**Hand-over: steady rest for a heavy lathe**

The customer turns and bores rolls and long shafts. Overhung work sags and chatters, so they need a heavy-duty steady rest that stands on the bed and leaves the shaft's end free. We expect to build 25 a year.

**Work**
- Turned bands of 75 to 410 mm diameter, running at up to 180 m/min.
- Shafts weigh up to 1,800 kg. Half of that, 9 kN, comes on the rest.
- Cutting can lift the work with 4 kN and push it along the bed with 2 kN.
- The operator must be able to set the work's centre to 0.05 mm.

**Handling**
- Shafts come straight down on an overhead crane, which can also help to open the rest.
- Whatever opens must stay open without the crane. It must also stand part-open while the contacts are cleaned.
- Anything adjusted with work in place: at most 250 N on a 300 mm spanner.
- Mass up to 400 kg. It may take up 520 mm of bed length.

**The lathe**
- The spindle is 325 mm above the flat rear way. The front way is a 90 degree vee, 20 mm high, 170 mm in front of the spindle.
- The gap between the ways is 280 mm, centred under the spindle, with no rib for 400 mm. The ways are up to 70 mm thick, with 80 mm free below.
- Some lathes have a sub-base instead, with M12 holes in two rows 566 mm apart, three to a row at 112 mm pitch along the bed.
- The customer's side gauge is a bar of 48 x 63 mm section. It needs a seat that aims it at the work from behind.

Coolant and chips are everywhere.

**Our side**
We are a plate fabrication and machining shop. Patterns and dies are ruled out at this volume, and only one machine takes work of this size, so set-ups must be few.

# The design

**1. What the work does to the rest**

I size for 10 kN down and 5 kN up, a little over the brief. The range becomes 64 to 457 mm, a tenth or more beyond each end. That needs (457 − 64)/2 = 197 mm of travel at each contact, so I give 200.

**2. Three rollers, two of them 30 degrees below the axis**

- Plain bronze pads would be simpler. At 180 m/min (3 m/s) and 10 kN, with friction of 0.1, each would make 0.1 × 10,000 × 3 = 3 kW of heat. I use sealed yoke track rollers, 62 mm in diameter and rated at 40 kN.
- With contacts 120 degrees apart, each lower one carries 10/(2 sin 30°) = 10 kN.
- At 45 degrees below the axis the load would fall to 7 kN. But the jaw's tail, 573 mm from the axis when run out, would then reach 107 mm below the sole, into the bed. At 30 degrees it clears the bed by 5.6 mm.

**3. A plate frame with a hinged arm**

- A casting needs a pattern, which is ruled out. Frame and arm are flame-cut from S355 plate and faced to 100 mm.
- The opening stays as cut at 470 mm, which leaves 6.5 mm a side round 457. The frame's mouth is also 470 wide, so all work comes down plumb.
- A lift-off cap would have to be set down somewhere and located again at two joints over the work. A hinged arm stays on the rest and needs one latch.
- The arm ends on the line from hinge to spindle axis. If it reached down to spindle height on the hinge side, that end would first swing inwards, into the work.
- The frame's weakest ring section is 90 × 100 mm, below the opening. The latch-side jaw bends it with 10 kN × 242 mm, which gives about 19 MPa with the direct pull. The rollers' 106 mm offset from the plate's middle adds 6. Thickness is therefore set by stiffness and by the keyways and hinge fork.

**4. Keeping the arm shut, open or part-open**

- Shut: 5 kN of lift acts 300 mm from the hinge and the latch 670 mm from it, so the latch needs 2.2 kN. An M20 swing bolt at 60 N m gives 60/(0.2 × 0.02) = 15 kN.
- The latch washer sits in a sink 3 mm deep, so a slack bolt cannot swing out.
- Open: the arm swings 142 degrees, to the slope at the column's rear top corner. It balances at about 100, so its weight holds it there.
- Part-open: an M24 prop screw holds the arm at 75 degrees. Its lever is only 22 mm, so it carries about 5.7 kN.
- Two stop bolts beside the hinge are set up against pads on the arm and take up the hinge's play.

**5. Jaws on the face of the plate**

- A 76 mm jaw sliding inside the 100 mm plate would leave walls of 12 mm and need long internal slots. On the face, seats and keyways are open to the cutter in one set-up.
- The price is overhang: the rollers' mid-plane stands 56 mm outside the frame's right face.
- Each jaw is C45 and slides over a T-shaped guide of 42CrMo4. The short top jaw also has a skirt, which runs in a channel across the arm.
- An M12 stud pulls the guide against the jaw's lips. At 60 N m it gives 25 kN and locks the jaw.
- An M20 × 1.5 screw moves the jaw 1.5 mm a turn, so 0.05 mm is 12 degrees. Its lead angle is 1.4 degrees, so it holds itself. Greased, it needs about 0.15 × 10 × 20 = 30 N m under 10 kN, or 100 N on the spanner.
- The bronze feed nut is a barrel, free to align. The guide's wall behind it is 9 mm thick and cut by the screw's bore. As a simple beam it sees about 310 MPa, so the guide is heat-treated.
- The T-slots are blind at the nose, and a felt ring wipes each screw before its nut as the jaw runs out. Running in, the thread enters from the tail side unwiped; a wiper or cover is needed there and isn't in the model yet.

**6. Holding it on the bed**

- Base and frame share the vee and the flat sole. One M20 bolt draws up a cross-bar, 330 × 90 × 50 mm. Turned along the bed, the bar drops through the 280 gap. Turned across, it bears under both ways, and its 278 mm tongue keeps it square.
- At 160 N m the bolt pulls 40 kN. With friction of 0.1 that holds 4 kN along the bed, against 2.
- The overhang tips the rest with 10 kN × 56 mm = 0.56 kN m and the feed force with 2 kN × 325 mm = 0.65. The clamp resists with 40 kN × 160 mm = 6.4.
- A gusset stands between base and column, almost 14 mm outside the largest work.
- Six counterbored holes match the sub-base. A recess in the column's foot has a hole for a seventh screw, which this sub-base does not use.

**7. The gauge seat**

A milled channel on the column's right face leaves 50 × 65 mm for the bar. Its mouth is 157 mm above the spindle axis and 400 mm behind it, so it slopes down at 21.4 degrees and the bar's line meets the axis. At 15 degrees the line would pass 48 mm above, and the bar's centre line would miss bands under 96 mm altogether. Eight M5 holes in its rim take a cover, and five cover screws are left in them.

**Making, at 25 a year**

- Frame and arm: flame-cut, faced, welded, stress-relieved, then milled and bored. They need stock on machined edges and round inside corners.
- Base and gusset: flame-cut from 50.8 mm plate. The gusset's foot is notched to let the torch past. The base is milled with the frame.
- Jaws, guides, end plates, pocket and cross-bar: milled from bar, with drill-size holes and cutter radii at blind ends.
- Screws, collars, nuts and pins: turned, with thread reliefs and chamfers. The hinge pin is hardened and ground.
- Bought: rollers, bushes, felt rings, swing bolt, eyes, nipples and fasteners.

**Assembly**

1. Weld base, gusset and stop blocks to the frame, and lug and pads to the arm. Relieve and machine both.
2. Fit the stop bolts, clamp bolt and cross-bar.
3. On the bench, fit nut, felt ring, stud and nipple to each guide, a roller to each jaw, and bush, screw and pinned collar to each end plate.
4. Slide each guide into its jaw, run in the screw and bolt on the plate. Set the unit in its keyway and add the lock nut from the left face. Then fit the gauge pocket.
5. Fit bushes, eyes and prop screw to the arm. Hoist it into the fork and lock the hinge pin.
6. Fit the latch and set the stop bolts.

**Check against the brief**

- Bands of 75 to 410 mm: met, 64 to 457.
- 9 kN down: to be tested by proof load. The highest stress I find is the 310 MPa in the guide's wall, at 10 kN.
- 4 kN up: to be tested. The latch has 15 kN against 2.2, but the top roller's offset also twists the arm with 5 kN × 106 mm = 0.53 kN m.
- 2 kN along the bed: to be tested. The clamp holds 4 kN on the friction assumed, but the rollers' side load is unproven.
- 180 m/min: to be tested. The rollers turn at 180/(π × 0.062) = 924 rpm.
- Centre to 0.05 mm: to be tested with a dial indicator.
- Plumb loading, and staying open: met. The mouth is 470 mm for work of 457, and the arm rests at 142 degrees, past its balance at about 100.
- Standing part-open: met at 75 degrees only. The arm then still overhangs the mouth, so loading needs the full swing, and that takes about 365 mm behind the column.
- 250 N on 300 mm: met by calculation, 200 N at latch and jaw locks. The bed clamp, set before the work goes in, needs a longer spanner.
- 400 kg: met on the estimate of 360.
- 520 mm of bed: met, 459.
- Sub-base: met, with three holes to a row at 112 mm pitch and rows 566 mm apart.
- Bed: the clamp fits, as its bar needs 50 mm of the 80 below 70 mm ways. The vee's fit is not shown: it is drawn at the way's own 20 mm, so crest relief and tolerance must be settled before release.
- Few set-ups: not shown. The frame has cuts on its right face, sole, back, top and latch edge, so the machining sequence has still to be worked out.
- Gauge seat: missed for small work. The bar fits and points at the spindle axis, but on bands under about 97 mm a full-width bar meets the rear lower jaw before the work. For the 75 mm band its tip must lose 10 mm from the lower edge over the last 35 mm, so the customer must be asked whether it can be narrowed. The model doesn't show the bar.
- Coolant and chips: to be tested, once the jaw screws have a wiper or cover on the tail side. Rollers, felt rings and bronze nuts are the wearing parts.

design.py (build123d, millimetres) builds the pieces and their assembly, and ends with product, the parts list, where each made piece names the folder of its shop programs. Its other words: bodies: what moves as one, the first standing still; joins: how the copies of a body hold; joints: a tree, each at 0 in the pose drawn; stops: copies that meet at the end of a range; couples: gears, screws, belts and cables; order: each copy with the way it comes from, and how far; show: about six seconds of the product at work; stands: false if it is held, hung or bolted down; mounted: what a wall, door or bench holds; part_of: the larger machine; in_place: wound, tied or threaded where it sits; carries: the load of its use; yearly: how many are made in a year; spec: the ratings, loads, sizes and flows of such a product. Part 1 of 2:

FILE: design.py
"""Heavy duty lathe steady rest: a welded plate frame, a hinged arm and three roller jaws."""
import math

from build123d import *


# Frame and arm are drawn flat: X across the bed from the column's face, Y up from the sole, Z along the bed.
THICK = 100
FACE = THICK / 2
CENTRE = Vector(400, 325)  # the lathe's spindle axis
OPENING = 470  # as flame-cut it clears the largest work by 3 or more, and the frame's mouth is as wide
RING_R = 350  # outside of the arm
FOOT = 650  # length of the sole
COLUMN_H, SLOPE = 560, 50
BORE_D, BORE_DEEP = 60, 98
BORE_HEIGHTS = [127 + 85 * i for i in range(5)] + [531]
RECESS_W, RECESS_H, RECESS_DEEP, RECESS_FLOOR, RECESS_R = 60, 58, 48, 22, 5
VEE_AT, VEE_DEEP = 570, 20  # 90 degree vee for the lathe's front way, on the latch side

# Hinge
HINGE = Vector(100, 625)
HINGE_D, HINGE_HEAD, HINGE_STUB = 25, (42, 14), 16
CLEVIS_W, CLEVIS_FLOOR = 52, 587
CHEEK_R, CHEEK_NOSE_R = 28, 20
BUSH_WALL, HINGE_BUSH = 1.5, (21.5, 35)  # length and flange
BUSH_D = HINGE_D + 2 * BUSH_WALL
TONGUE_W = CLEVIS_W - 2 * BUSH_WALL - 0.2
TONGUE_R, SHOULDER, ARM_H, CREST = 35, 137, 700, (320, 714)
# The arm's shoulders pass the flame-cut cheeks with 2 to spare; fully open, their top edge lands on the column's slope.
SLOPE_OFF = HINGE.X * math.sin(math.radians(SLOPE)) - (HINGE.Y - COLUMN_H) * math.cos(math.radians(SLOPE))
HEEL = Vector(SHOULDER, ARM_H) - HINGE
HEEL_ANGLE = math.degrees(math.atan2(HEEL.Y, HEEL.X))
ARM_OPENS = 90 + SLOPE - HEEL_ANGLE + math.degrees(math.acos(SLOPE_OFF / HEEL.length))
SPLIT_ANGLE, SPLIT_GAP = -45, 6  # the arm ends on the line from hinge to spindle axis, so all of it swings away from the work
EYE_SPOT, EYE_FLAT = (44, 2), 35  # spot face for the eye
EYE_AT, EYE_TURN = Vector(385, CENTRE.Y + RING_R - EYE_SPOT[1]), 45
HOIST_ANGLE = 30  # the ring of the arm's own eye lies on the line from the hinge through its centre of mass
EYE_D, EYE_L, EYE_COLLAR, EYE_OUTER, EYE_INNER, EYE_H = 20, 30, 40, 72, 40, 71  # DIN 580 M20

# Latch
EAR, EAR_LOW, LATCH_SEAT, LATCH_SEAT_FROM = 795, 245, 375, 744
LATCH = Vector(770, 280)
LATCH_D, LATCH_HEAD = 18, (28, 5)
LATCH_SLOT_W, LATCH_SLOT_BACK, LATCH_SLOT_FLOOR, LATCH_SLOT_R = 24, 30, 22, 6
SWING_D, SWING_L, SWING_THREAD, SWING_EYE, SWING_W = 20, 130, 52, 40, 22  # DIN 444 B M20 x 130
WASHER = (21, 44, 8)  # DIN 7349 M20
LATCH_SINK = (46, 3)  # holds the washer, so that a slack bolt cannot swing out

# Base and gusset
BASE_W, BASE_T = 280, 48
HOLD_D, HOLD_SINK = 13.5, (20, 13)  # for ISO 4762 M12
HOLD_EDGE, HOLD_FIRST, HOLD_PITCH = 42, 32, 112
HOLD_HOLES = [(-HOLD_FIRST - HOLD_PITCH * i, y) for i in range(3) for y in (HOLD_EDGE, FOOT - HOLD_EDGE)]
GUSSET_T, GUSSET_AT, GUSSET_H, GUSSET_W, GUSSET_TOP = 50.8, 107, 428, 190, 67
NOTCH_W, NOTCH_H = 62, 201
GUSSET_WELD, WELD_PASSES, BASE_WELD, FILLET_WELD = 18, 4, 12, 8
ROOT_W, ROOT_DEEP, ROOT_END = 20, 24, 10  # bevel under the base, welded full before the sole is milled

# Bed clamp: turned along the bed, the bar passes between the ways; across it, its tongue enters their gap and keeps it square
BAR_L, BAR_W, BAR_T, BAR_R, BAR_TONGUE = 330, 90, 50, 12, (278, 5)
CLAMP_D, CLAMP_L, CLAMP_AT = 20, 150, (-60, CENTRE.X)  # for ways up to 70 thick; the bolt's head stays below the largest work

# Heel stops, set with the latch open until the hinge has no play: X runs from the hinge along the split, Y along the stop bolts.
STOP_AT, STOP_T, STOP_L, STOP_W, STOP_GAP, PAD_L = 65, 28, 53, 50, 8, 20
PAD_T = 50  # along the split
STOP_BOLT_IN, STOP_BOLT_OUT, STOP_BOLT, STOP_THREAD = 16, 31, (12, 65), 35  # length of thread
STOP_SET, STOP_SET_AT = (10, 10), {1: 23, -1: 13}
STEP_T, STEP_L = 7, 4  # at the back of the right block
LAND_L, LAND_ANGLE, LAND_LIP = 14, 30, 2  # lipped seat of the prop screw on the right block

# Prop screw, which holds the raised arm: X runs along it, from the hinge.
PROP_ANGLE, PROP_LEVER, PROP_OUT = 30, 22, 40
PROP_D, PROP_PITCH, PROP_L, PROP_DOME = 24, 3, 165, 7
HEAD_D, HEAD_T, HEAD_SET_AT, HEAD_SET_TURN = 46, 16, 9, 25
SPIGOT_D, SPIGOT_L, BUTTON = 16, 12, (8, 20)
LUG_AT, LUG_T, LUG_H, LUG_W, LUG_R = 62, 44, 52, 68, 8

# Side pocket, empty, with five screws left standing in its rim: X runs into it from its mouth.
POCKET_AT = (0, 482)
POCKET_TILT = -math.degrees(math.atan2(POCKET_AT[1] - CENTRE.Y, CENTRE.X - POCKET_AT[0]))  # the gauge bar's line meets the spindle axis
POCKET_L, POCKET_H, POCKET_W, POCKET_WALL, POCKET_SIDE = 159, 88, 77, 19, 12
WALL_MID = (POCKET_H - POCKET_WALL) / 2
POCKET_BOLT, POCKET_SINK = (8, 80), (15, 9)
POCKET_BOLTS = [(x, side * WALL_MID) for x in (60, 130) for side in (-1, 1)]
RIM_SCREW, RIM_PROUD = (5, 30), 18
RIM_HOLES = [(side * WALL_MID, 17 + 19 * i) for i in range(3) for side in (-1, 1)] + [(y, POCKET_W - POCKET_SIDE / 2) for y in (-13, 13)]
RIM_FILLED = RIM_HOLES[:4] + [RIM_HOLES[6]]

# Jaws: X runs outward from where the roller touches the work, Z away from the frame's face.
JAW_ANGLES = (210, 330, 90)
WORK_R, STROKE = 32, 200  # work of 64 to 457, with 3.5 to back off
JAW_W, JAW_H, JAW_L, TOP_JAW_L = 76, 80, 325, 272
JAW_LENGTHS = (JAW_L, JAW_L, TOP_JAW_L)
SEAT_DEEP, SEAT_W, SEAT_TO = 1, 80, 520  # the jaws' seats are milled after welding
SKIRT_H, SKIRT_TO = 15, RING_R - WORK_R  # the short top jaw has a skirt, which runs in a channel right across the arm
NOSE, NOSE_BEVEL, FORK_AT, FORK_DEEP, FORK_R = 6, 8, 42.5, 72, 8
THROAT, LIP, SLOT_W, SLOT_H, SLOT_R, PLAY = 44, 15, 60, 31.5, 16, 0.05  # T-slot
SLOT_FROM = NOSE + 5  # its blind end keeps chips out, and is the jaw's outward stop
ROLLER_D, ROLLER_BORE, ROLLER_W, ROLLER_HUB = 62, 30, 29, 44  # yoke track roller NUTR30
FORK_W = ROLLER_W + 0.5
ROLLER_PIN_D, ROLLER_PIN_L, PIN_HEAD = ROLLER_BORE - 0.02, JAW_H - SLOT_H - 0.5, (38, JAW_H - FORK_AT - ROLLER_W)
PIN_THREAD, PIN_KEY, PIN_WELL = 9.5, (17, 10), (17.5, 12)  # M30 x 1.5; hexagon socket, with the nipple on its floor
GREASE_D, GREASE_W, GREASE_GROOVE, GREASE_AT = 2.5, 3, 29, PIN_HEAD[1] + ROLLER_W / 2  # meets the hole in the roller's inner ring
GUIDE_FROM, GUIDE_W, GUIDE_H = WORK_R + STROKE + SLOT_FROM, SLOT_W - 1, SLOT_H - 0.5
GUIDE_SUNK, GUIDE_R, GUIDE_BORE = 29, 8, 21
KEYWAY_DEEP, KEYWAY_PLAY = GUIDE_SUNK + 1, 0.1  # the guide never reaches the floor: it clamps the jaw's lips on their seat
FEED_NUT, FEED_NUT_BACK = (30, 29), 24  # a bronze barrel, free to align in its guide
WIPER, WIPER_AT = (26, 4), 2  # felt ring
LOCK, LOCK_AT, LOCK_IN, LOCK_WASHER = (12, 110), 275, 18, (13, 24, 2.5)
NIPPLE_D, NIPPLE_AT, NIPPLE_WELL = 6, 254, 18  # in the guide's foot, reached from the left face
FEED_D, FEED_PITCH, FEED_L, FEED_Z = 20, 1.5, 258, 16  # M20 x 1.5
RELIEF_DEEP, RELIEF_L = 1.2, 3  # of the fine threads
FEED_BUSH, FLANGE_D, FLANGE_T, FEED_AF, FEED_HEX = (16.5, 30), 29, 5, 19, 12
COLLAR_T, COLLAR_PIN, END_PLAY = 12, (5, 28), 0.3  # the collar is screwed on to this play, then pinned
PLATE_T, PLATE_LIFT, PLATE_BOLT = 16, 0.5, (10, 35)
PLATE_BOLTS = [(side * 24, 43) for side in (-1, 1)]
JOURNAL_L = BUSH_WALL + PLATE_T + END_PLAY
COLLAR_AT = -JOURNAL_L - COLLAR_T / 2

SLIP, EDGE = 0.04, 1  # play of slip and running fits, off the shaft; broken edges
PIN_SCREW, PIN_GROOVE = (6, 16), (7, 1.5)  # locks the hinge pin and the latch pin
SET_SCREW = (5, 10)  # of the round head
CLEAR = {8: 9, 10: 11, 12: 13.5, 20: 22}
PITCH = {5: 0.8, 6: 1, 8: 1.25, 10: 1.5, 12: 1.75, 20: 2.5, 24: 3}
HEX_HEADS = {8: (13, 5.3), 12: (18, 7.5), 20: (30, 12.5)}  # ISO 4017: across flats, height
NUTS = {12: (18, 10.8), 20: (30, 18)}  # ISO 4032: across flats, height
CAP_HEADS = {5: (8.5, 4), 8: (13, 6), 10: (16, 8)}  # ISO 4762: diameter, key
TAPPED = {"pocket": 16, "rim": 15, "plate": 23, "guide": 20, "eye": 35, "button": 19, "nipple": 8}  # depth of thread

ON_Z = (Align.CENTER, Align.CENTER, Align.MIN)
UNDER_Z = (Align.CENTER, Align.CENTER, Align.MAX)
FROM_X = (Align.MIN, Align.CENTER, Align.MIN)
ALONG_X, ALONG_Y, FLIP = Rot(0, 90, 0), Rot(-90, 0, 0), Rot(180, 0, 0)


def polar(length, angle):
    return Vector(length, 0).rotate(Axis.Z, angle)


STATIONS = [Pos(CENTRE.X, CENTRE.Y, FACE - SEAT_DEEP) * Rot(0, 0, angle) for angle in JAW_ANGLES]
STOPS = Pos(HINGE) * Rot(0, 0, SPLIT_ANGLE)
PROP = Pos(HINGE) * Rot(0, 0, PROP_ANGLE) * Pos(0, -PROP_LEVER, FACE)
POCKET = Pos(*POCKET_AT, FACE) * Rot(0, 0, POCKET_TILT)
HOIST = Pos(CENTRE) * Rot(0, 0, HOIST_ANGLE - 90) * Pos(0, RING_R - EYE_SPOT[1]) * ALONG_Y
LAND = Vector(0, -LAND_L) + polar(LAND_LIP, -LAND_ANGLE)  # where the prop's seat meets its lip


def guide_length(jaw_length):
    """The thrust collar stops on the guide's outer end."""
    return WORK_R + jaw_length - END_PLAY - COLLAR_T - GUIDE_FROM


def cheek(gap):
    """How far the middle of a fork's cheek lies from the frame's middle."""
    return (gap / 2 + FACE) / 2


# Each points from its pin's axis to its set screw.
HINGE_LOCK = Pos(HINGE.X, HINGE.Y, cheek(CLEVIS_W)) * ALONG_Y
LATCH_LOCK = Pos(LATCH.X, LATCH.Y, cheek(LATCH_SLOT_W)) * ALONG_X


def tapped(d, deep):
    """A blind thread, with the run-out of its tap drill."""
    Cylinder(d / 2, deep, align=UNDER_Z, mode=Mode.SUBTRACT)
    Cylinder((d - PITCH[d]) / 2, deep + 2 * PITCH[d], align=UNDER_Z, mode=Mode.SUBTRACT)


def stepped(d, plain, deep):
    """A through thread behind a clearance hole that ends in the drill's cone."""
    CounterBoreHole(d / 2, CLEAR[d] / 2, plain, deep)
    with Locations((0, 0, -plain)):
        Cone(0, CLEAR[d] / 2, 0.3 * CLEAR[d], align=UNDER_Z, mode=Mode.SUBTRACT)


def jaw_seat(station, jaw_length, width, skirt=0):
    """A jaw's seat, the keyway of its guide, and holes for the lock stud and the grease gun."""
    with Locations(station * Pos(0, 0, -skirt)):
        Box(SEAT_TO, width, FACE, align=FROM_X, mode=Mode.SUBTRACT)
    with BuildSketch() as keyway:
        RectangleRounded(guide_length(jaw_length) + 2 * KEYWAY_PLAY, THROAT, GUIDE_R, align=(Align.MIN, Align.CENTER))
    extrude(station * Pos(GUIDE_FROM - KEYWAY_PLAY, 0) * keyway.sketch, -KEYWAY_DEEP, mode=Mode.SUBTRACT)
    for x, d in ((LOCK_AT, CLEAR[LOCK[0]]), (NIPPLE_AT, NIPPLE_WELL)):
        with Locations(station * Pos(x, 0)):
            Hole(d / 2, THICK)


def vee():
    with BuildSketch() as section:
        Polygon((VEE_AT - VEE_DEEP, 0), (VEE_AT + VEE_DEEP, 0), (VEE_AT, VEE_DEEP), align=None)
    return section.sketch


def frame_outline():
    back, top, lip = HINGE.X + CHEEK_R, HINGE.Y + CHEEK_R, Vector(OPENING / 2, 0)
    nose = (top - COLUMN_H) / math.tan(math.radians(SLOPE))
    neck = Vector(back, HINGE.Y - CHEEK_R - SPLIT_GAP)
    mouth = neck + polar(((CENTRE - lip).X - back) / math.cos(math.radians(SPLIT_ANGLE)), SPLIT_ANGLE)
    with BuildSketch() as outline:
        with BuildLine():
            Polyline(CENTRE - lip, mouth, neck, (back, top), (nose, top), (0, COLUMN_H), (0, 0),
                     (FOOT, 0), (FOOT, BASE_T), (EAR, EAR_LOW), (EAR, CENTRE.Y), CENTRE + lip)
            ThreePointArc(CENTRE + lip, CENTRE - Vector(0, OPENING / 2), CENTRE - lip)
        make_face()
        fillet(outline.vertices().sort_by_distance((back, top))[0], CHEEK_R)
        fillet(outline.vertices().sort_by_distance((nose, top))[0], CHEEK_NOSE_R)
    return outline.sketch


def make_frame():
    with BuildPart() as frame:
        extrude(frame_outline(), FACE, both=True)
        with Locations((0, CLEVIS_FLOOR, 0)):  # clevis
            Box(2 * HINGE.X, THICK, CLEVIS_W, align=(Align.MIN, Align.MIN, Align.CENTER), mode=Mode.SUBTRACT)
        with BuildSketch(Plane.YZ):  # lightening bores
            with Locations(*[(height, 0) for height in BORE_HEIGHTS]):
                Circle(BORE_D / 2)
        extrude(amount=BORE_DEEP, mode=Mode.SUBTRACT)
        with BuildSketch(Plane.YZ):  # recess for a hold-down screw
            with Locations((RECESS_FLOOR + RECESS_H / 2, 0)):
                RectangleRounded(RECESS_H, RECESS_W, RECESS_R)
        extrude(amount=RECESS_DEEP, mode=Mode.SUBTRACT)
        with Locations(Pos(RECESS_DEEP / 2, RECESS_FLOOR) * ALONG_Y):
            Hole(HOLD_D / 2, RECESS_FLOOR)
        extrude(vee(), FACE, both=True, mode=Mode.SUBTRACT)
        with BuildSketch(Plane.XZ.offset(LATCH_SLOT_FLOOR - LATCH.Y)):  # slot for the swing bolt
            with Locations((LATCH.X - LATCH_SLOT_BACK, 0)):
                RectangleRounded(THICK, LATCH_SLOT_W, LATCH_SLOT_R, align=(Align.MIN, Align.CENTER))
        extrude(amount=-THICK, mode=Mode.SUBTRACT)
        for place, d in ((HINGE, HINGE_D), (LATCH, LATCH_D)):  # the pins go in from the left
            with Locations(Pos(place.X, place.Y, -FACE) * FLIP):
                CounterSinkHole(d / 2, d / 2 + EDGE, THICK, 90)
        with Locations(HINGE_LOCK, LATCH_LOCK):
            Cylinder(PIN_SCREW[0] / 2, CHEEK_R + EDGE, align=ON_Z, mode=Mode.SUBTRACT)
        for station in STATIONS[:2]:
            jaw_seat(station, JAW_L, SEAT_W)
        with Locations(*[POCKET * Pos(x, y) for x, y in POCKET_BOLTS]):
            tapped(POCKET_BOLT[0], TAPPED["pocket"])
    return frame.part


def arm_outline():
    top = CENTRE + Vector(0, RING_R)
    foot = Vector(CENTRE.X + math.sqrt(RING_R**2 - (LATCH_SEAT - CENTRE.Y) ** 2), LATCH_SEAT)
    back = HINGE + polar(TONGUE_R, HEEL_ANGLE + math.degrees(math.acos(TONGUE_R / HEEL.length)))
    under = HINGE - Vector(0, TONGUE_R)
    with BuildSketch() as outline:
        with BuildLine():
            Polyline(under, under + Vector(TONGUE_R, 0), CENTRE, (EAR, CENTRE.Y), (EAR, LATCH_SEAT), foot)
            RadiusArc(foot, top, -RING_R)
            Polyline(top, (EYE_AT.X - EYE_FLAT, top.Y), CREST, (SHOULDER, ARM_H), back)
            RadiusArc(back, under, -TONGUE_R)
        make_face()
        with Locations(CENTRE):
            Circle(OPENING / 2, mode=Mode.SUBTRACT)
    return outline.sketch


def make_arm():
    with BuildPart() as arm:
        extrude(arm_outline(), FACE, both=True)
        with Locations(*[(SHOULDER, HINGE.Y, side * (TONGUE_W + FACE) / 2) for side in (-1, 1)]):  # tongue
            Box(THICK, 2 * THICK, FACE, align=(Align.MAX, Align.CENTER, Align.CENTER), mode=Mode.SUBTRACT)
        with Locations(Pos(HINGE.X, HINGE.Y, TONGUE_W / 2), Pos(HINGE.X, HINGE.Y, -TONGUE_W / 2) * FLIP):
            CounterSinkHole(BUSH_D / 2, BUSH_D / 2 + BUSH_WALL, TONGUE_W / 2, 90)
        with BuildSketch(Plane.XZ.offset(-CENTRE.Y)):  # slot for the swing bolt
            with Locations((LATCH.X - SWING_D / 2, 0)):
                SlotOverall(THICK, LATCH_SLOT_W, align=(Align.MIN, Align.CENTER))
        extrude(amount=CENTRE.Y - LATCH_SEAT, mode=Mode.SUBTRACT)
        with Locations((LATCH_SEAT_FROM, LATCH_SEAT)):  # seat for the latch nut
            Box(THICK, THICK, THICK, align=(Align.MIN, Align.MIN, Align.CENTER), mode=Mode.SUBTRACT)
        with Locations(Pos(LATCH.X, LATCH_SEAT) * ALONG_Y):
            Hole(LATCH_SINK[0] / 2, LATCH_SINK[1])
        with Locations(Pos(EYE_AT) * ALONG_Y, HOIST):
            Cylinder(EYE_SPOT[0] / 2, EYE_SPOT[1], align=ON_Z, mode=Mode.SUBTRACT)
            tapped(EYE_D, TAPPED["eye"])
        jaw_seat(STATIONS[2], TOP_JAW_L, JAW_W + PLAY, SKIRT_H)
    return arm.part


def make_base():
    with BuildPart() as base:
        Box(BASE_W, FOOT, BASE_T, align=(Align.MAX, Align.MIN, Align.MIN))
        extrude(Plane.YZ * vee(), -BASE_W, mode=Mode.SUBTRACT)
        add(make_root_weld(), mode=Mode.SUBTRACT)
        with Locations(*[(x, y, BASE_T) for x, y in HOLD_HOLES]):
            CounterBoreHole(HOLD_D / 2, HOLD_SINK[0] / 2, HOLD_SINK[1])
        with Locations(CLAMP_AT):
            Hole(CLEAR[CLAMP_D] / 2)
    return base.part


def gusset_outline():
    with BuildSketch() as outline:
        Polygon((-GUSSET_W, 0), (-NOTCH_W, 0), (-NOTCH_W, NOTCH_H), (0, NOTCH_H), (0, GUSSET_H),
                (-GUSSET_TOP, GUSSET_H), (-GUSSET_W, GUSSET_WELD), align=None)
    return outline.sketch


def make_gusset():
    with BuildPart() as gusset:
        extrude(gusset_outline(), GUSSET_T)
    return gusset.part


def make_gusset_weld():
    foot, layer = GUSSET_W - NOTCH_W, GUSSET_WELD / WELD_PASSES
    with BuildPart() as weld:
        for i in range(WELD_PASSES):
            leg = GUSSET_WELD - i * layer
            with BuildSketch(Plane.XY.offset(i * layer)):
                RectangleRounded(foot + 2 * leg, GUSSET_T + 2 * leg, leg)
            extrude(amount=layer)
            fillet(weld.edges().group_by(Axis.Z)[-1], layer - EDGE)
        Box(foot, GUSSET_T, GUSSET_WELD, align=ON_Z, mode=Mode.SUBTRACT)
    return weld.part


def make_base_weld():
    with BuildPart() as weld:
        with BuildSketch(Plane.XZ):
            Rectangle(BASE_WELD, BASE_WELD, align=(Align.MAX, Align.MIN))
            with Locations((-BASE_WELD - EDGE, BASE_WELD + EDGE)):
                Circle(BASE_WELD, mode=Mode.SUBTRACT)
        extrude(amount=-FOOT)
    return weld.part


def make_root_weld():
    with BuildPart() as weld:
        with BuildSketch(Plane.XZ.offset(-ROOT_END)):
            Polygon((-ROOT_W, 0), (0, 0), (0, ROOT_DEEP), align=None)
        extrude(amount=2 * ROOT_END - FOOT)
        extrude(Plane.YZ * vee(), -BASE_W, mode=Mode.SUBTRACT)
    return weld.part


def make_fillet_weld(w, h):
    """The bead all round a foot of w x h."""
    with BuildPart() as weld:
        for z, leg in ((0, FILLET_WELD), (FILLET_WELD, EDGE / 2)):
            with BuildSketch(Plane.XY.offset(z)):
                RectangleRounded(w + 2 * leg, h + 2 * leg, leg)
        loft()
        Box(w, h, FILLET_WELD, align=ON_Z, mode=Mode.SUBTRACT)
    return weld.part


def make_block_weld():
    with BuildPart() as weld:
        add(Pos(STOP_T / 2, -STOP_L / 2) * make_fillet_weld(STOP_T, STOP_L))
        split(bisect_by=Plane.XZ)
        split(bisect_by=Plane.YZ.offset(STOP_T), keep=Keep.BOTTOM)
    return weld.part


def bar_outline():
    with BuildSketch() as outline:
        RectangleRounded(BAR_L, BAR_W, BAR_R)
    return outline.sketch


def make_cross_bar():
    with BuildPart() as bar:
        extrude(bar_outline(), BAR_T - BAR_TONGUE[1])
        Box(BAR_TONGUE[0], BAR_W, BAR_T, align=ON_Z)
        Hole(CLAMP_D / 2)
    return bar.part


def make_stop_block(side):
    """The block on the right (1) or left (-1) face; its top lies on Y = 0."""
    bolt_z = side * (STOP_BOLT_OUT - STOP_W / 2)
    with BuildPart() as block:
        with BuildSketch():
            Rectangle(STOP_T, STOP_L, align=(Align.MIN, Align.MAX))
            if side > 0:
                with Locations((STOP_T, 0)):
                    Rectangle(STEP_T, STOP_L + STEP_L, align=(Align.MIN, Align.MAX))
                Polygon((0, 0), (0, -LAND_L), LAND, LAND + polar(STOP_T, 90 - LAND_ANGLE), align=None, mode=Mode.SUBTRACT)
        extrude(amount=STOP_W / 2, both=True)
        with Locations(Pos(STOP_BOLT_IN, 0, bolt_z) * ALONG_Y):  # the set screw meets the bolt within its thread
            stepped(STOP_BOLT[0], STOP_L - STOP_THREAD, STOP_L)
        with Locations(Pos(0, STOP_SET_AT[side] - STOP_L, bolt_z) * ALONG_X):
            Cylinder(STOP_SET[0] / 2, STOP_BOLT_IN, align=ON_Z, mode=Mode.SUBTRACT)
    return block.part


def make_heel_pad():
    with BuildPart() as pad:
        Box(STOP_W, PAD_T, PAD_L, align=ON_Z)
    return pad.part


def lug_outline():
    with BuildSketch() as outline:
        Rectangle(LUG_W, LUG_H, align=(Align.MIN, Align.CENTER))
        fillet(outline.vertices().group_by(Axis.X)[-1], LUG_R)
    return outline.sketch


def make_lug():
    with BuildPart() as lug:
        extrude(lug_outline(), LUG_T)
        with Locations((PROP_OUT, 0)):
            Hole(PROP_D / 2)
    return lug.part


def make_prop_screw():
    with BuildPart() as screw:
        Cylinder(PROP_D / 2, PROP_L, align=ON_Z)
        fillet(screw.edges().sort_by(Axis.Z)[-1], PROP_DOME)
        chamfer(screw.edges().sort_by(Axis.Z)[0], 2 * EDGE)
        Cylinder((SPIGOT_D - SLIP) / 2, SPIGOT_L - EDGE, align=UNDER_Z)
        chamfer(screw.edges().sort_by(Axis.Z)[0], EDGE / 2)
        with Locations(Pos(0, 0, EDGE - SPIGOT_L) * FLIP):
            tapped(BUTTON[0], TAPPED["button"])
    return screw.part


def make_round_head():
    with BuildPart() as head:
        Cylinder(HEAD_D / 2, HEAD_T, align=ON_Z)
        chamfer(head.edges().filter_by(GeomType.CIRCLE), EDGE)
        with Locations((0, 0, HEAD_T)):
            CounterBoreHole(CLEAR[BUTTON[0]] / 2, SPIGOT_D / 2, SPIGOT_L)
        with Locations(Pos(0, 0, HEAD_SET_AT) * ALONG_X):
            Cylinder(SET_SCREW[0] / 2, HEAD_D, align=ON_Z, mode=Mode.SUBTRACT)
    return head.part


def make_side_pocket():
    with BuildPart() as pocket:
        Box(POCKET_L, POCKET_H, POCKET_W, align=FROM_X)
        Box(POCKET_L, POCKET_H - 2 * POCKET_WALL, POCKET_W - POCKET_SIDE, align=FROM_X, mode=Mode.SUBTRACT)
        with Locations(*[(x, y, POCKET_W) for x, y in POCKET_BOLTS]):
            CounterBoreHole(CLEAR[POCKET_BOLT[0]] / 2, POCKET_SINK[0] / 2, POCKET_SINK[1])
        with Locations(*[Pos(0, y, z) * ALONG_X * FLIP for y, z in RIM_HOLES]):
            tapped(RIM_SCREW[0], TAPPED["rim"])
    return pocket.part


def jaw_outline(length):
    with BuildSketch() as outline:
        with Locations((NOSE, 0)):
            Rectangle(length - NOSE, JAW_W, align=(Align.MIN, Align.CENTER))
        chamfer(outline.vertices().group_by(Axis.X)[0], NOSE_BEVEL)
    return outline.sketch


def round_ended(start, length, width, radius):
    """A strip along X, with round corners at its start."""
    with BuildSketch() as strip:
        with Locations((start, 0)):
            Rectangle(length, width, align=(Align.MIN, Align.CENTER))
        fillet(strip.vertices().group_by(Axis.X)[0], radius)
    return strip.sketch


def make_jaw(length, skirt=0):
    with BuildPart() as jaw:
        extrude(jaw_outline(length), JAW_H)
        if skirt:
            extrude(jaw_outline(SKIRT_TO), -skirt)
        extrude(Pos(0, 0, -skirt) * round_ended(SLOT_FROM, JAW_L, THROAT, GUIDE_R), skirt + LIP, mode=Mode.SUBTRACT)
        extrude(Pos(0, 0, LIP) * round_ended(SLOT_FROM, JAW_L, SLOT_W, SLOT_R), SLOT_H - LIP, mode=Mode.SUBTRACT)
        with BuildSketch(Plane.XZ):  # fork
            with Locations((0, FORK_AT + FORK_W / 2)):
                RectangleRounded(2 * FORK_DEEP, FORK_W, FORK_R)
        extrude(amount=JAW_W, both=True, mode=Mode.SUBTRACT)
        with Locations((ROLLER_D / 2, 0, JAW_H)):
            CounterBoreHole(ROLLER_BORE / 2, PIN_HEAD[0] / 2, PIN_HEAD[1], JAW_H - SLOT_H)
        with Locations(*[Pos(length, y, z) * ALONG_X for y, z in PLATE_BOLTS]):
            tapped(PLATE_BOLT[0], TAPPED["plate"])
    return jaw.part


def guide_stem(length):
    with BuildSketch() as stem:
        RectangleRounded(length, THROAT - PLAY, GUIDE_R + EDGE, align=(Align.MIN, Align.CENTER))
    return stem.sketch


def make_guide(jaw_length):
    length = guide_length(jaw_length)
    with BuildPart() as guide:
        extrude(Pos(0, 0, -GUIDE_SUNK) * guide_stem(length), GUIDE_SUNK + LIP)
        extrude(Pos(0, 0, LIP) * round_ended(0, length, GUIDE_W, SLOT_R), GUIDE_H - LIP)
        with Locations(Pos(WIPER_AT, 0, FEED_Z) * ALONG_X):
            Hole(GUIDE_BORE / 2)
            Cylinder(WIPER[0] / 2, WIPER[1], align=ON_Z, mode=Mode.SUBTRACT)
        with Locations((length - FEED_NUT_BACK, 0, GUIDE_H)):
            Hole(FEED_NUT[0] / 2, FEED_NUT[1] + EDGE)
        with Locations(Pos(LOCK_AT - GUIDE_FROM, 0, -GUIDE_SUNK) * FLIP):
            tapped(LOCK[0], TAPPED["guide"])
        with Locations(Pos(NIPPLE_AT - GUIDE_FROM, 0, -GUIDE_SUNK) * FLIP):  # grease reaches the screw between wiper and nut
            CounterBoreHole((NIPPLE_D - PITCH[NIPPLE_D]) / 2, NIPPLE_D / 2, TAPPED["nipple"], GUIDE_SUNK + FEED_Z)
    return guide.part


def make_feed_nut():
    with BuildPart() as nut:
        Cylinder((FEED_NUT[0] - SLIP) / 2, FEED_NUT[1])
        chamfer(nut.edges().filter_by(GeomType.CIRCLE), EDGE / 2)
        with Locations(ALONG_Y):
            Hole(FEED_D / 2)
    return nut.part


def plate_outline():
    with BuildSketch() as outline:
        with Locations((0, PLATE_LIFT)):
            Rectangle(JAW_W, JAW_H - PLATE_LIFT, align=(Align.CENTER, Align.MIN))
    return outline.sketch


def make_end_plate():
    with BuildPart() as plate:
        extrude(plate_outline(), PLATE_T)
        with Locations((0, FEED_Z, PLATE_T)):
            CounterSinkHole(FEED_D / 2 + BUSH_WALL, FEED_D / 2 + 2 * BUSH_WALL, PLATE_T, 90)
        with Locations(*PLATE_BOLTS):
            Hole(CLEAR[PLATE_BOLT[0]] / 2)
    return plate.part


def make_jaw_screw():
    with BuildPart() as screw:
        with Locations((0, 0, -JOURNAL_L)):
            Cylinder(FEED_D / 2, FEED_L, align=UNDER_Z)
            chamfer(screw.edges().sort_by(Axis.Z)[0], FEED_PITCH)
            Cylinder(FEED_D / 2 - RELIEF_DEEP, RELIEF_L, align=ON_Z)
        Cylinder((FEED_D - SLIP) / 2, JOURNAL_L - RELIEF_L, align=UNDER_Z)
        Cylinder(FLANGE_D / 2, FLANGE_T, align=ON_Z)
        with BuildSketch(Plane.XY.offset(FLANGE_T)):
            RegularPolygon(FEED_AF / 2, 6, major_radius=False)
        extrude(amount=FEED_HEX)
        with Locations(Pos(0, 0, COLLAR_AT) * ALONG_Y):
            Hole(COLLAR_PIN[0] / 2)
    return screw.part


def make_thrust_collar():
    with BuildPart() as collar:
        Cylinder(FLANGE_D / 2, COLLAR_T)
        chamfer(collar.edges().filter_by(GeomType.CIRCLE), EDGE / 2)
        Hole(FEED_D / 2)
        with Locations(ALONG_Y):
            Hole(COLLAR_PIN[0] / 2)
    return collar.part


def make_roller_pin():
    """It screws into the inner cheek with thread lock; its head slides in the outer one, and clamps the roller's inner ring."""
    with BuildPart() as pin:
        Cylinder((PIN_HEAD[0] - SLIP) / 2, PIN_HEAD[1], align=UNDER_Z)
        Cylinder(ROLLER_PIN_D / 2, ROLLER_PIN_L - PIN_THREAD - RELIEF_L, align=UNDER_Z)
        with Locations((0, 0, PIN_THREAD - ROLLER_PIN_L)):
            Cylinder(ROLLER_BORE / 2 - RELIEF_DEEP, RELIEF_L, align=ON_Z)
            Cylinder(ROLLER_BORE / 2, PIN_THREAD, align=UNDER_Z)
        ends = pin.edges().filter_by(GeomType.CIRCLE).sort_by(Axis.Z)
        chamfer([ends[0], ends[-1]], EDGE)
        with Locations((0, 0, -GREASE_AT)):
            Cylinder(ROLLER_BORE, GREASE_W, mode=Mode.SUBTRACT)
            Cylinder(GREASE_GROOVE / 2, GREASE_W)
            Cylinder(GREASE_D / 2, ROLLER_BORE, rotation=(-90, 0, 0), align=ON_Z, mode=Mode.SUBTRACT)
        with BuildSketch():
            RegularPolygon(PIN_KEY[0] / 2, 6, major_radius=False)
        extrude(amount=-PIN_KEY[1], mode=Mode.SUBTRACT)
        CounterBoreHole((NIPPLE_D - PITCH[NIPPLE_D]) / 2, PIN_WELL[0] / 2, PIN_WELL[1], GREASE_AT + GREASE_W)
        Hole(NIPPLE_D / 2, PIN_WELL[1] + TAPPED["nipple"])
    return pin.part


def make_pin(d, head, gap, length):
    """A headed pin through a fork, grooved for a set screw in the far cheek."""
    width, deep = PIN_GROOVE
    with BuildPart() as pin:
        Cylinder(head[0] / 2, head[1], align=UNDER_Z)
        Cylinder((d - SLIP) / 2, length, align=ON_Z)
        ends = pin.edges().filter_by(GeomType.CIRCLE).sort_by(Axis.Z)
        chamfer([ends[0], ends[-1]], EDGE)
        with Locations((0, 0, FACE + cheek(gap))):
            Cylinder(d, width, mode=Mode.SUBTRACT)
            Cylinder(d / 2 - deep, width)
    return pin.part


def make_hinge_pin():
    return make_pin(HINGE_D, HINGE_HEAD, CLEVIS_W, THICK + HINGE_STUB)


def make_latch_pin():
    return make_pin(LATCH_D, LATCH_HEAD, LATCH_SLOT_W, THICK)


# Bought parts
def make_cap_screw(d, length):
    head, key = CAP_HEADS[d]
    with BuildPart() as screw:
        Cylinder(d / 2, length, align=UNDER_Z)
        Cylinder(head / 2, d, align=ON_Z)
        chamfer(screw.edges().sort_by(Axis.Z)[-1], d / 10)
        with BuildSketch(Plane.XY.offset(d)):
            RegularPolygon(key / 2, 6, major_radius=False)
        extrude(amount=-0.55 * d, mode=Mode.SUBTRACT)
    return screw.part


def make_hex_bolt(d, length):
    flats, height = HEX_HEADS[d]
    with BuildPart() as bolt:
        with BuildSketch():
            RegularPolygon(flats / 2, 6, major_radius=False)
        extrude(amount=height)
        Cylinder(d / 2, length, align=UNDER_Z)
    return bolt.part


def make_set_screw(d, length):
    with BuildPart() as screw:
        Cylinder(d / 2, length, align=UNDER_Z)
        chamfer(screw.edges().filter_by(GeomType.CIRCLE), 0.6)
        with BuildSketch():
            RegularPolygon(d / 4, 6, major_radius=False)
        extrude(amount=-0.4 * length, mode=Mode.SUBTRACT)
    return screw.part


def make_nut(d):
    flats, height = NUTS[d]
    with BuildPart() as nut:
        with BuildSketch():
            RegularPolygon(flats / 2, 6, major_radius=False)
        extrude(amount=height)
        Hole(d / 2)
    return nut.part


def make_ring(bore, outside, height):
    with BuildPart() as ring:
        Cylinder(outside / 2, height, align=ON_Z)
        Hole(bore / 2)
    return ring.part


def make_stud(d, length):
    with BuildPart() as stud:
        Cylinder(d / 2, length, align=UNDER_Z)
        chamfer(stud.edges().filter_by(GeomType.CIRCLE), EDGE)
    return stud.part


def make_swing_bolt():
    with BuildPart() as bolt:
        Cylinder(SWING_EYE / 2, SWING_W)
        with Locations(ALONG_Y):
            Cylinder(SWING_D / 2, SWING_L, align=ON_Z)
        Hole(LATCH_D / 2)
    return bolt.part


def make_eye_bolt():
    wire = (EYE_OUTER - EYE_INNER) / 2
    with BuildPart() as eye:
        Cylinder(EYE_D / 2, EYE_L, align=UNDER_Z)
        Cylinder(EYE_COLLAR / 2, 0.4 * wire, align=ON_Z)
        Cone(EYE_COLLAR / 2 - EDGE, wire / 2, 0.85 * wire, align=ON_Z)
        with Locations(Pos(0, 0, EYE_H - EYE_OUTER / 2 + EDGE) * ALONG_Y):
            Torus((EYE_OUTER - wire) / 2, wire / 2)
    return eye.part


def make_bush(bore, length, flange):
    with BuildPart() as bush:
        Cylinder(bore / 2 + BUSH_WALL, length - BUSH_WALL, align=UNDER_Z)
        Cylinder(flange / 2, BUSH_WALL, align=ON_Z)
        Hole(bore / 2)
    return bush.part


def make_spring_pin():
    d, length = COLLAR_PIN
    with BuildPart() as pin:
        Cylinder(d / 2, length, align=UNDER_Z)
        chamfer(pin.edges().filter_by(GeomType.CIRCLE), 1, 0.5)
        Hole(d / 2 - 1)
        with Locations((0, -d / 2, 0)):
            Box(0.6, d, length, align=UNDER_Z, mode=Mode.SUBTRACT)
    return pin.part


def make_nipple():
    with BuildPart() as nipple:
        with BuildSketch():
            RegularPolygon(3.5, 6, major_radius=False, rotation=30)
        extrude(amount=3)
        with BuildSketch(Plane.XZ):
            Polygon((0, -5.5), (2.4, -5.5), (3, -4.9), (3, 3), (2.45, 4.4), (2.45, 5.8), (3.25, 6.8), (3.25, 7.9), (1.6, 10.5), (0, 10.5), align=None)
        revolve(axis=Axis.Z)
        with Locations((0, 0, 3)):
            Cylinder(1.25, 8.5, align=UNDER_Z, mode=Mode.SUBTRACT)
    return nipple.part

# Places in the product
CLAMP_OUT = CLAMP_L - WASHER[2] - BASE_T
SOLE = Pos(0, 0, CLAMP_OUT)  # the bed clamp hangs under it
UPRIGHT = SOLE * Plane.YZ.location
BASE = SOLE * Pos(-FACE, 0, 0)
JAWS = [UPRIGHT * station * Pos(WORK_R, 0) for station in STATIONS]
TAILS = [jaw * Pos(length, 0) * Plane.YZ.location for jaw, length in zip(JAWS, JAW_LENGTHS)]
FEEDS = [tail * Pos(0, FEED_Z, PLATE_T + BUSH_WALL) for tail in TAILS]
COLLARS = [feed * Pos(0, 0, COLLAR_AT) for feed in FEEDS]
ROLLERS = [jaw * Pos(ROLLER_D / 2, 0, FORK_AT) for jaw in JAWS]
GUIDES = [UPRIGHT * station * Pos(GUIDE_FROM, 0) for station in STATIONS]
LOCKS = [UPRIGHT * station * Pos(LOCK_AT, 0, SEAT_DEEP - THICK) * FLIP for station in STATIONS]
LOCK_PROUD = LOCK[1] - LOCK_IN + GUIDE_SUNK + SEAT_DEEP - THICK
BLOCKS = {side: UPRIGHT * STOPS * Pos(STOP_AT, -STOP_GAP, side * (FACE + STOP_W / 2)) for side in (1, -1)}
STOP_TIPS = {side: UPRIGHT * STOPS * Pos(STOP_AT + STOP_BOLT_IN, 0, side * (FACE + STOP_BOLT_OUT)) for side in (1, -1)}
HEAD = UPRIGHT * PROP * Pos(0, 0, PROP_OUT) * Plane.YZ.location * Rot(0, 0, HEAD_SET_TURN)
LATCH_TOP = SOLE * Pos(0, LATCH.X, LATCH_SEAT - LATCH_SINK[1])
CLAMP_TOP = BASE * Pos(*CLAMP_AT, BASE_T)

if __name__ == "__main__":
    jaw, guide, jaw_screw, collar = make_jaw(JAW_L), make_guide(JAW_L), make_jaw_screw(), make_thrust_collar()
    plate, roller_pin, feed_nut, pad, eye = make_end_plate(), make_roller_pin(), make_feed_nut(), make_heel_pad(), make_eye_bolt()
    bush, feed_bush, wiper = make_bush(HINGE_D, *HINGE_BUSH), make_bush(FEED_D, *FEED_BUSH), make_ring(FEED_D, *WIPER)
    hub, tyre = make_ring(ROLLER_BORE, ROLLER_HUB, ROLLER_W), make_ring(ROLLER_HUB + SLIP, ROLLER_D, ROLLER_W - 1)
    washer, nipple, spring_pin = make_ring(*WASHER), make_nipple(), make_spring_pin()
    plate_bolt, pocket_bolt, rim_screw = (make_cap_screw(*size) for size in (PLATE_BOLT, POCKET_BOLT, RIM_SCREW))
    lock_stud, lock_washer, lock_nut, stop_bolt = make_stud(*LOCK), make_ring(*LOCK_WASHER), make_nut(LOCK[0]), make_hex_bolt(*STOP_BOLT)
    stop_set, set_screw, pin_screw = (make_set_screw(*size) for size in (STOP_SET, SET_SCREW, PIN_SCREW))
    assembly = Compound(children=[
        UPRIGHT * make_frame(),  # Frame-1
        BASE * make_base(),  # Base-1
        BASE * Pos(0, GUSSET_AT + GUSSET_T, BASE_T) * Rot(90, 0, 0) * make_gusset(),  # Gusset-1
        BASE * Pos(-(GUSSET_W + NOTCH_W) / 2, GUSSET_AT + GUSSET_T / 2, BASE_T) * make_gusset_weld(),  # Gusset weld-1
        BASE * Pos(0, 0, BASE_T) * make_base_weld(),  # Base weld-1
        BASE * make_root_weld(),  # Root weld-1
        BLOCKS[1] * make_stop_block(1),  # Right stop block-1
        BLOCKS[1] * Pos(0, 0, -STOP_W / 2) * make_block_weld(),  # Block weld-1
        BLOCKS[-1] * make_stop_block(-1),  # Left stop block-1
        *[tip * ALONG_Y * FLIP * Pos(0, 0, STOP_BOLT[1]) * stop_bolt for tip in STOP_TIPS.values()],  # Stop bolt
        *[tip * Pos(-STOP_BOLT_IN, STOP_SET_AT[side] - STOP_L - STOP_GAP) * ALONG_X * FLIP * stop_set for side, tip in STOP_TIPS.items()],  # Stop set screw
        BASE * Pos(*CLAMP_AT, -BAR_T) * Rot(0, 0, 90) * make_cross_bar(),  # Cross-bar-1
        CLAMP_TOP * Pos(0, 0, WASHER[2]) * make_hex_bolt(CLAMP_D, CLAMP_L),  # Clamp bolt-1
        *[top * washer for top in (CLAMP_TOP, LATCH_TOP)],  # Washer
        LATCH_TOP * Pos(0, 0, WASHER[2]) * make_nut(SWING_D),  # Nut-1
        UPRIGHT * POCKET * make_side_pocket(),  # Side pocket-1
        *[UPRIGHT * POCKET * Pos(x, y, POCKET_W - POCKET_SINK[1]) * pocket_bolt for x, y in POCKET_BOLTS],  # Pocket screw
        *[UPRIGHT * POCKET * Pos(-RIM_PROUD, y, z) * ALONG_X * FLIP * rim_screw for y, z in RIM_FILLED],  # Rim screw
        UPRIGHT * make_arm(),  # Arm-1
        *[block * Pos(PAD_T / 2, STOP_GAP) * Plane.ZX.location * pad for block in BLOCKS.values()],  # Heel pad
        *[UPRIGHT * Pos(HINGE) * turn * Pos(0, 0, TONGUE_W / 2) * bush for turn in (Rot(), FLIP)],  # Hinge bush
        UPRIGHT * Pos(HINGE.X, HINGE.Y, -FACE) * make_hinge_pin(),  # Hinge pin-1
        SOLE * Pos(0, EYE_AT.X, EYE_AT.Y) * Rot(0, 0, -EYE_TURN) * eye,  # Lifting eye-1
        UPRIGHT * HOIST * eye,  # Lifting eye-2
        UPRIGHT * PROP * Pos(LUG_AT, 0) * Plane.YZ.location * Rot(0, 0, 90) * make_lug(),  # Lug-1
        UPRIGHT * PROP * Pos(LUG_AT + LUG_T / 2, 0) * make_fillet_weld(LUG_T, LUG_H),  # Lug weld-1
        HEAD * Pos(0, 0, HEAD_T) * make_prop_screw(),  # Prop screw-1
        HEAD * make_round_head(),  # Round head-1
        HEAD * FLIP * make_hex_bolt(*BUTTON),  # Button screw-1
        UPRIGHT * Pos(LATCH) * make_swing_bolt(),  # Swing bolt-1
        UPRIGHT * Pos(LATCH.X, LATCH.Y, -FACE) * make_latch_pin(),  # Latch pin-1
        *[UPRIGHT * place * Pos(0, 0, d / 2 - PIN_GROOVE[1] + PIN_SCREW[1]) * pin_screw for place, d in ((HINGE_LOCK, HINGE_D), (LATCH_LOCK, LATCH_D))],  # Pin screw
        *[place * jaw for place in JAWS[:2]],  # Lower jaw
        JAWS[2] * make_jaw(TOP_JAW_L, SKIRT_H),  # Top jaw-1
        *[place * guide for place in GUIDES[:2]],  # Lower guide
        GUIDES[2] * make_guide(TOP_JAW_L),  # Top guide-1
        *[place * Pos(guide_length(length) - FEED_NUT_BACK, 0, FEED_Z) * Rot(0, 0, 90) * feed_nut for place, length in zip(GUIDES, JAW_LENGTHS)],  # Feed nut
        *[place * Pos(WIPER_AT, 0, FEED_Z) * ALONG_X * wiper for place in GUIDES],  # Wiper
        *[place * Pos(0, 0, LOCK_PROUD) * lock_stud for place in LOCKS],  # Lock stud
        *[place * lock_washer for place in LOCKS],  # Stud washer
        *[place * Pos(0, 0, LOCK_WASHER[2]) * lock_nut for place in LOCKS],  # Stud nut
        *[tail * plate for tail in TAILS],  # End plate
        *[feed * Pos(0, 0, -BUSH_WALL) * feed_bush for feed in FEEDS],  # Feed bush
        *[tail * Pos(y, z, PLATE_T) * plate_bolt for tail in TAILS for y, z in PLATE_BOLTS],  # Plate screw
        *[feed * jaw_screw for feed in FEEDS],  # Jaw screw
        *[place * collar for place in COLLARS],  # Thrust collar
        *[place * ALONG_Y * Pos(0, 0, COLLAR_PIN[1] / 2) * spring_pin for place in COLLARS],  # Collar pin
        *[place * hub for place in ROLLERS],  # Roller hub
        *[place * Pos(0, 0, 0.5) * tyre for place in ROLLERS],  # Roller
        *[place * Pos(ROLLER_D / 2, 0, JAW_H) * roller_pin for place in JAWS],  # Roller pin
        HEAD * Pos((SPIGOT_D - SLIP) / 2 + SET_SCREW[1], 0, HEAD_SET_AT) * ALONG_X * set_screw,  # Set screw-1
        *[UPRIGHT * station * Pos(NIPPLE_AT, 0, -GUIDE_SUNK) * FLIP * nipple for station in STATIONS],  # Grease nipple
        *[place * Pos(ROLLER_D / 2, 0, JAW_H - PIN_WELL[1]) * nipple for place in JAWS],  # Roller nipple
    ])


def at(place):
    return [round(v, 3) for v in place.position]


def way(place, sign=1):
    return [round(sign * v, 5) for v in place.z_axis.direction]


def copies(name, *numbers):
    return [f"{name}-{n}" for n in numbers]


def put(names, direction, travel):
    return {"put": [names] if isinstance(names, str) else names, "from": direction, "travel": travel}


def made(name, material, finish, **more):
    return {name: {"folder": name.lower().replace(" ", "_").replace("-", "_"), "material": material, "finish": finish, **more}}


def screw(standard, size, *more):
    return {"bought": ", ".join([f"{standard} M{size[0]}x{size[1]}", *more]), "finish": BLACK}


def thread(male, d, start, end, pitch=None):
    return {"male": male, "d": d, "pitch": pitch or PITCH[d], "from": start, "to": end}


S355, C45, ALLOY, BRONZE = "structural steel S355", "steel C45", "alloy steel 42CrMo4", "bronze CuSn12"
BLACK, BRIGHT, LOCKED = "blackened steel", "steel", "thread lock"
RIGHT, LEFT, UP, DOWN = [1, 0, 0], [-1, 0, 0], [0, 0, 1], [0, 0, -1]
FILLER = {"bought": "welding wire ER70S-6, as laid in the fillet", "material": "mild steel", "finish": BLACK}
TRACK_ROLLER = {"bought": "yoke track roller NUTR30, 30 x 62 x 29, sealed, 40 kN", "material": "bearing steel 100Cr6", "finish": BRIGHT}
COMPOSITE = {"material": "mild steel strip with sintered bronze and PTFE lining", "finish": "tin-plated steel"}
NIPPLE = {"bought": "grease nipple M6, DIN 71412 A, straight", "material": "zinc steel", "finish": "zinc steel",
          "threads": [thread(True, NIPPLE_D, [0, 0, -5.5], [0, 0, 0])]}
CHEEK_THREAD = thread(False, ROLLER_BORE, [ROLLER_D / 2, 0, SLOT_H], [ROLLER_D / 2, 0, FORK_AT], FEED_PITCH)
JAW_NAMES = ["Lower jaw-1", "Lower jaw-2", "Top jaw-1"]
GUIDE_NAMES = ["Lower guide-1", "Lower guide-2", "Top guide-1"]

FEED_TURN = STROKE / FEED_PITCH * 360
LOCK_TURN, LATCH_TURN = 60, 1080  # enough to free a jaw and the latch
LOCK_OFF = (LOCK_PROUD - LOCK_WASHER[2] + EDGE) / PITCH[LOCK[0]] * 360
LATCH_OFF = (LATCH.Y + SWING_L - LATCH_SEAT + LATCH_SINK[1] + EDGE) / PITCH[SWING_D] * 360
CLAMP_OFF = (CLAMP_OUT + EDGE) / PITCH[CLAMP_D] * 360
SWING_OUT = 180 - math.degrees(math.atan2(EAR - LATCH.X, LATCH_SLOT_FLOOR) + math.asin(SWING_D / 2 / math.hypot(EAR - LATCH.X, LATCH_SLOT_FLOOR)))
# With the arm raised so far, the prop screw stands square on the land of the right stop block.
PROPPED = 180 + SPLIT_ANGLE - LAND_ANGLE - PROP_ANGLE
PROP_RUN = (Vector(STOP_AT, -STOP_GAP) + LAND).dot(polar(1, -LAND_ANGLE)) - HEX_HEADS[BUTTON[0]][1]
PROP_TURNS = [-PROP_RUN / PROP_PITCH * 360, (LUG_AT - HEAD_T) / PROP_PITCH * 360]

bodies = {
    "frame": ["Frame-1"],
    "arm": ["Arm-1", "Lug-1", "Lug weld-1", *copies("Lifting eye", 1, 2), *copies("Heel pad", 1, 2), *copies("Hinge bush", 1, 2)],
    "prop": ["Prop screw-1", "Round head-1", "Button screw-1", "Set screw-1"],
    "swing bolt": ["Swing bolt-1"],
    "latch nut": ["Nut-1", "Washer-2"],
    "clamp bolt": ["Clamp bolt-1"],
    "clamp": ["Cross-bar-1"],
}
joints = [
    {"name": "latch nut", "type": "screw", "on": "swing bolt", "moves": "latch nut", "at": at(LATCH_TOP), "axis": UP, "pitch": PITCH[SWING_D], "range": [0, LATCH_OFF],
     "comes_out": True},
    {"name": "latch", "type": "hinge", "on": "frame", "moves": "swing bolt", "at": at(UPRIGHT * Pos(LATCH)), "axis": LEFT, "range": [0, SWING_OUT],
     "after": {"latch nut": LATCH_TURN}, "holds_by": ["Washer-2", "Arm-1"]},
    # The arm weighs 92 kg with its jaw, and is swung with a hoist on the eye by the latch; the eye on top lifts the whole rest.
    {"name": "arm", "type": "hinge", "on": "frame", "moves": "arm", "at": at(UPRIGHT * Pos(HINGE)), "axis": RIGHT, "range": [0, ARM_OPENS],
     "after": {"latch nut": LATCH_TURN, "latch": SWING_OUT}},
    # The prop screw can be backed off at any angle; only running it out needs the arm raised
    {"name": "prop", "type": "screw", "on": "arm", "moves": "prop", "at": at(HEAD), "axis": way(HEAD), "pitch": PROP_PITCH, "range": PROP_TURNS,
     "after": {"latch nut": LATCH_TURN, "latch": SWING_OUT, "arm": PROPPED}},
    {"name": "clamp bolt", "type": "hinge", "on": "frame", "moves": "clamp bolt", "at": at(CLAMP_TOP), "axis": UP},
    {"name": "clamp", "type": "screw", "on": "clamp bolt", "moves": "clamp", "at": at(CLAMP_TOP), "axis": DOWN, "pitch": PITCH[CLAMP_D], "range": [0, CLAMP_OFF],
     "comes_out": True},
]
stops = [
    {"joint": "arm", "at": 0, "between": ["Arm-1", "Frame-1"]},
    {"joint": "arm", "at": ARM_OPENS, "between": ["Arm-1", "Frame-1"]},
    {"joint": "latch", "at": 0, "between": ["Swing bolt-1", "Arm-1"]},
    {"joint": "latch", "at": SWING_OUT, "between": ["Swing bolt-1", "Frame-1"]},
    {"joint": "prop", "at": PROP_TURNS[0], "between": ["Button screw-1", "Right stop block-1"]},
    {"joint": "prop", "at": PROP_TURNS[1], "between": ["Round head-1", "Lug-1"]},
    {"joint": "clamp", "at": 0, "between": ["Cross-bar-1", "Base-1"]},
]
joins = [
    *[[name, "Frame-1", "weld"] for name in ("Base-1", "Gusset-1", "Base weld-1", "Root weld-1", "Right stop block-1", "Block weld-1", "Left stop block-1")],
    *[[name, "Base-1", "weld"] for name in ("Gusset-1", "Gusset weld-1")],
    *[[name, "Arm-1", "weld"] for name in ("Lug-1", "Lug weld-1", "Heel pad-1", "Heel pad-2")],
    *[[name, "Arm-1", "press"] for name in copies("Hinge bush", 1, 2)],
]
couples, jaw_steps = [], []
for n, (jaw_name, guide_name, carrier, feed) in enumerate(zip(JAW_NAMES, GUIDE_NAMES, ("frame", "frame", "arm"), FEEDS), 1):
    out, plate_screws = way(feed), copies("Plate screw", 2 * n - 1, 2 * n)
    bodies[carrier] += [guide_name, *[f"{name}-{n}" for name in ("Feed nut", "Wiper", "Grease nipple", "Lock stud", "Stud washer")]]
    bodies[f"jaw {n}"] = [jaw_name, *[f"{name}-{n}" for name in ("End plate", "Feed bush", "Roller pin", "Roller hub", "Roller nipple")], *plate_screws]
    bodies[f"feed {n}"] = [f"Jaw screw-{n}", f"Thrust collar-{n}", f"Collar pin-{n}"]
    bodies[f"roller {n}"] = [f"Roller-{n}"]
    bodies[f"lock {n}"] = [f"Stud nut-{n}"]
    joins += [[f"Collar pin-{n}", f"Jaw screw-{n}", "press"], [f"Collar pin-{n}", f"Thrust collar-{n}", "press"], [f"Feed bush-{n}", f"End plate-{n}", "press"]]
    joints += [
        {"name": f"lock {n}", "type": "screw", "on": carrier, "moves": f"lock {n}", "at": at(LOCKS[n - 1]), "axis": LEFT, "pitch": PITCH[LOCK[0]], "range": [0, LOCK_OFF],
         "comes_out": True},
        {"name": f"jaw {n}", "type": "slide", "on": carrier, "moves": f"jaw {n}", "at": at(feed), "axis": out, "range": [0, STROKE],
         "after": {f"lock {n}": LOCK_TURN}, "holds_by": [guide_name, jaw_name]},
        {"name": f"feed {n}", "type": "hinge", "on": f"jaw {n}", "moves": f"feed {n}", "at": at(feed), "axis": out, "range": [0, FEED_TURN], "after": {f"lock {n}": LOCK_TURN}},
        {"name": f"roller {n}", "type": "hinge", "on": f"jaw {n}", "moves": f"roller {n}", "at": at(ROLLERS[n - 1]), "axis": RIGHT},
    ]
    couples.append({"follows": f"jaw {n}", "drive": f"feed {n}", "ratio": FEED_PITCH / 360, "between": [f"Feed nut-{n}", f"Jaw screw-{n}"]})
    stops += [{"joint": f"jaw {n}", "at": 0, "between": [f"Thrust collar-{n}", guide_name]},
              {"joint": f"jaw {n}", "at": STROKE, "between": [jaw_name, guide_name]}]
    jaw_steps.append([
        {"group": f"guide {n}", "steps": [
            {"put": [guide_name]},
            put(f"Grease nipple-{n}", LEFT, 15), put(f"Lock stud-{n}", LEFT, 25),
            put(f"Wiper-{n}", way(feed, -1), 10), put(f"Feed nut-{n}", RIGHT, 35)]},
        {"group": f"feed {n}", "steps": [
            {"put": [f"End plate-{n}"]},
            put(f"Feed bush-{n}", out, 20), put(f"Jaw screw-{n}", out, 280),
            put(f"Thrust collar-{n}", way(feed, -1), 265), put(f"Collar pin-{n}", LEFT, 35)]},
        {"group": f"jaw {n}", "steps": [
            {"put": [jaw_name]},
            put([f"Roller hub-{n}", f"Roller-{n}"], way(feed, -1), 70),
            put(f"Roller pin-{n}", RIGHT, 55), put(f"Roller nipple-{n}", RIGHT, 20),
            put(f"@guide {n}", out, 120), put(f"@feed {n}", out, 310), put(plate_screws, out, 45)]},
        put(f"@jaw {n}", RIGHT, 130),
        put(f"Stud washer-{n}", LEFT, 25), put(f"Stud nut-{n}", LEFT, 25),
    ])

product = {
    "name": "Heavy duty lathe steady rest",
    "yearly": 25,
    "part_of": "lathe",
    "stands": False,
    "mounted": ["Frame-1", "Base-1"],
    "pieces": {
        **made("Frame", S355, BLACK), **made("Base", S355, BLACK), **made("Gusset", S355, BLACK), **made("Arm", S355, BLACK),
        **made("Right stop block", S355, BLACK), **made("Left stop block", S355, BLACK), **made("Heel pad", S355, BLACK),
        **made("Lug", S355, BLACK, threads=[thread(False, PROP_D, [PROP_OUT, 0, 0], [PROP_OUT, 0, LUG_T])]),
        **made("Prop screw", ALLOY, BLACK, threads=[thread(True, PROP_D, [0, 0, 0], [0, 0, PROP_L])]),
        **made("Round head", C45, BRIGHT), **made("Side pocket", S355, BLACK),
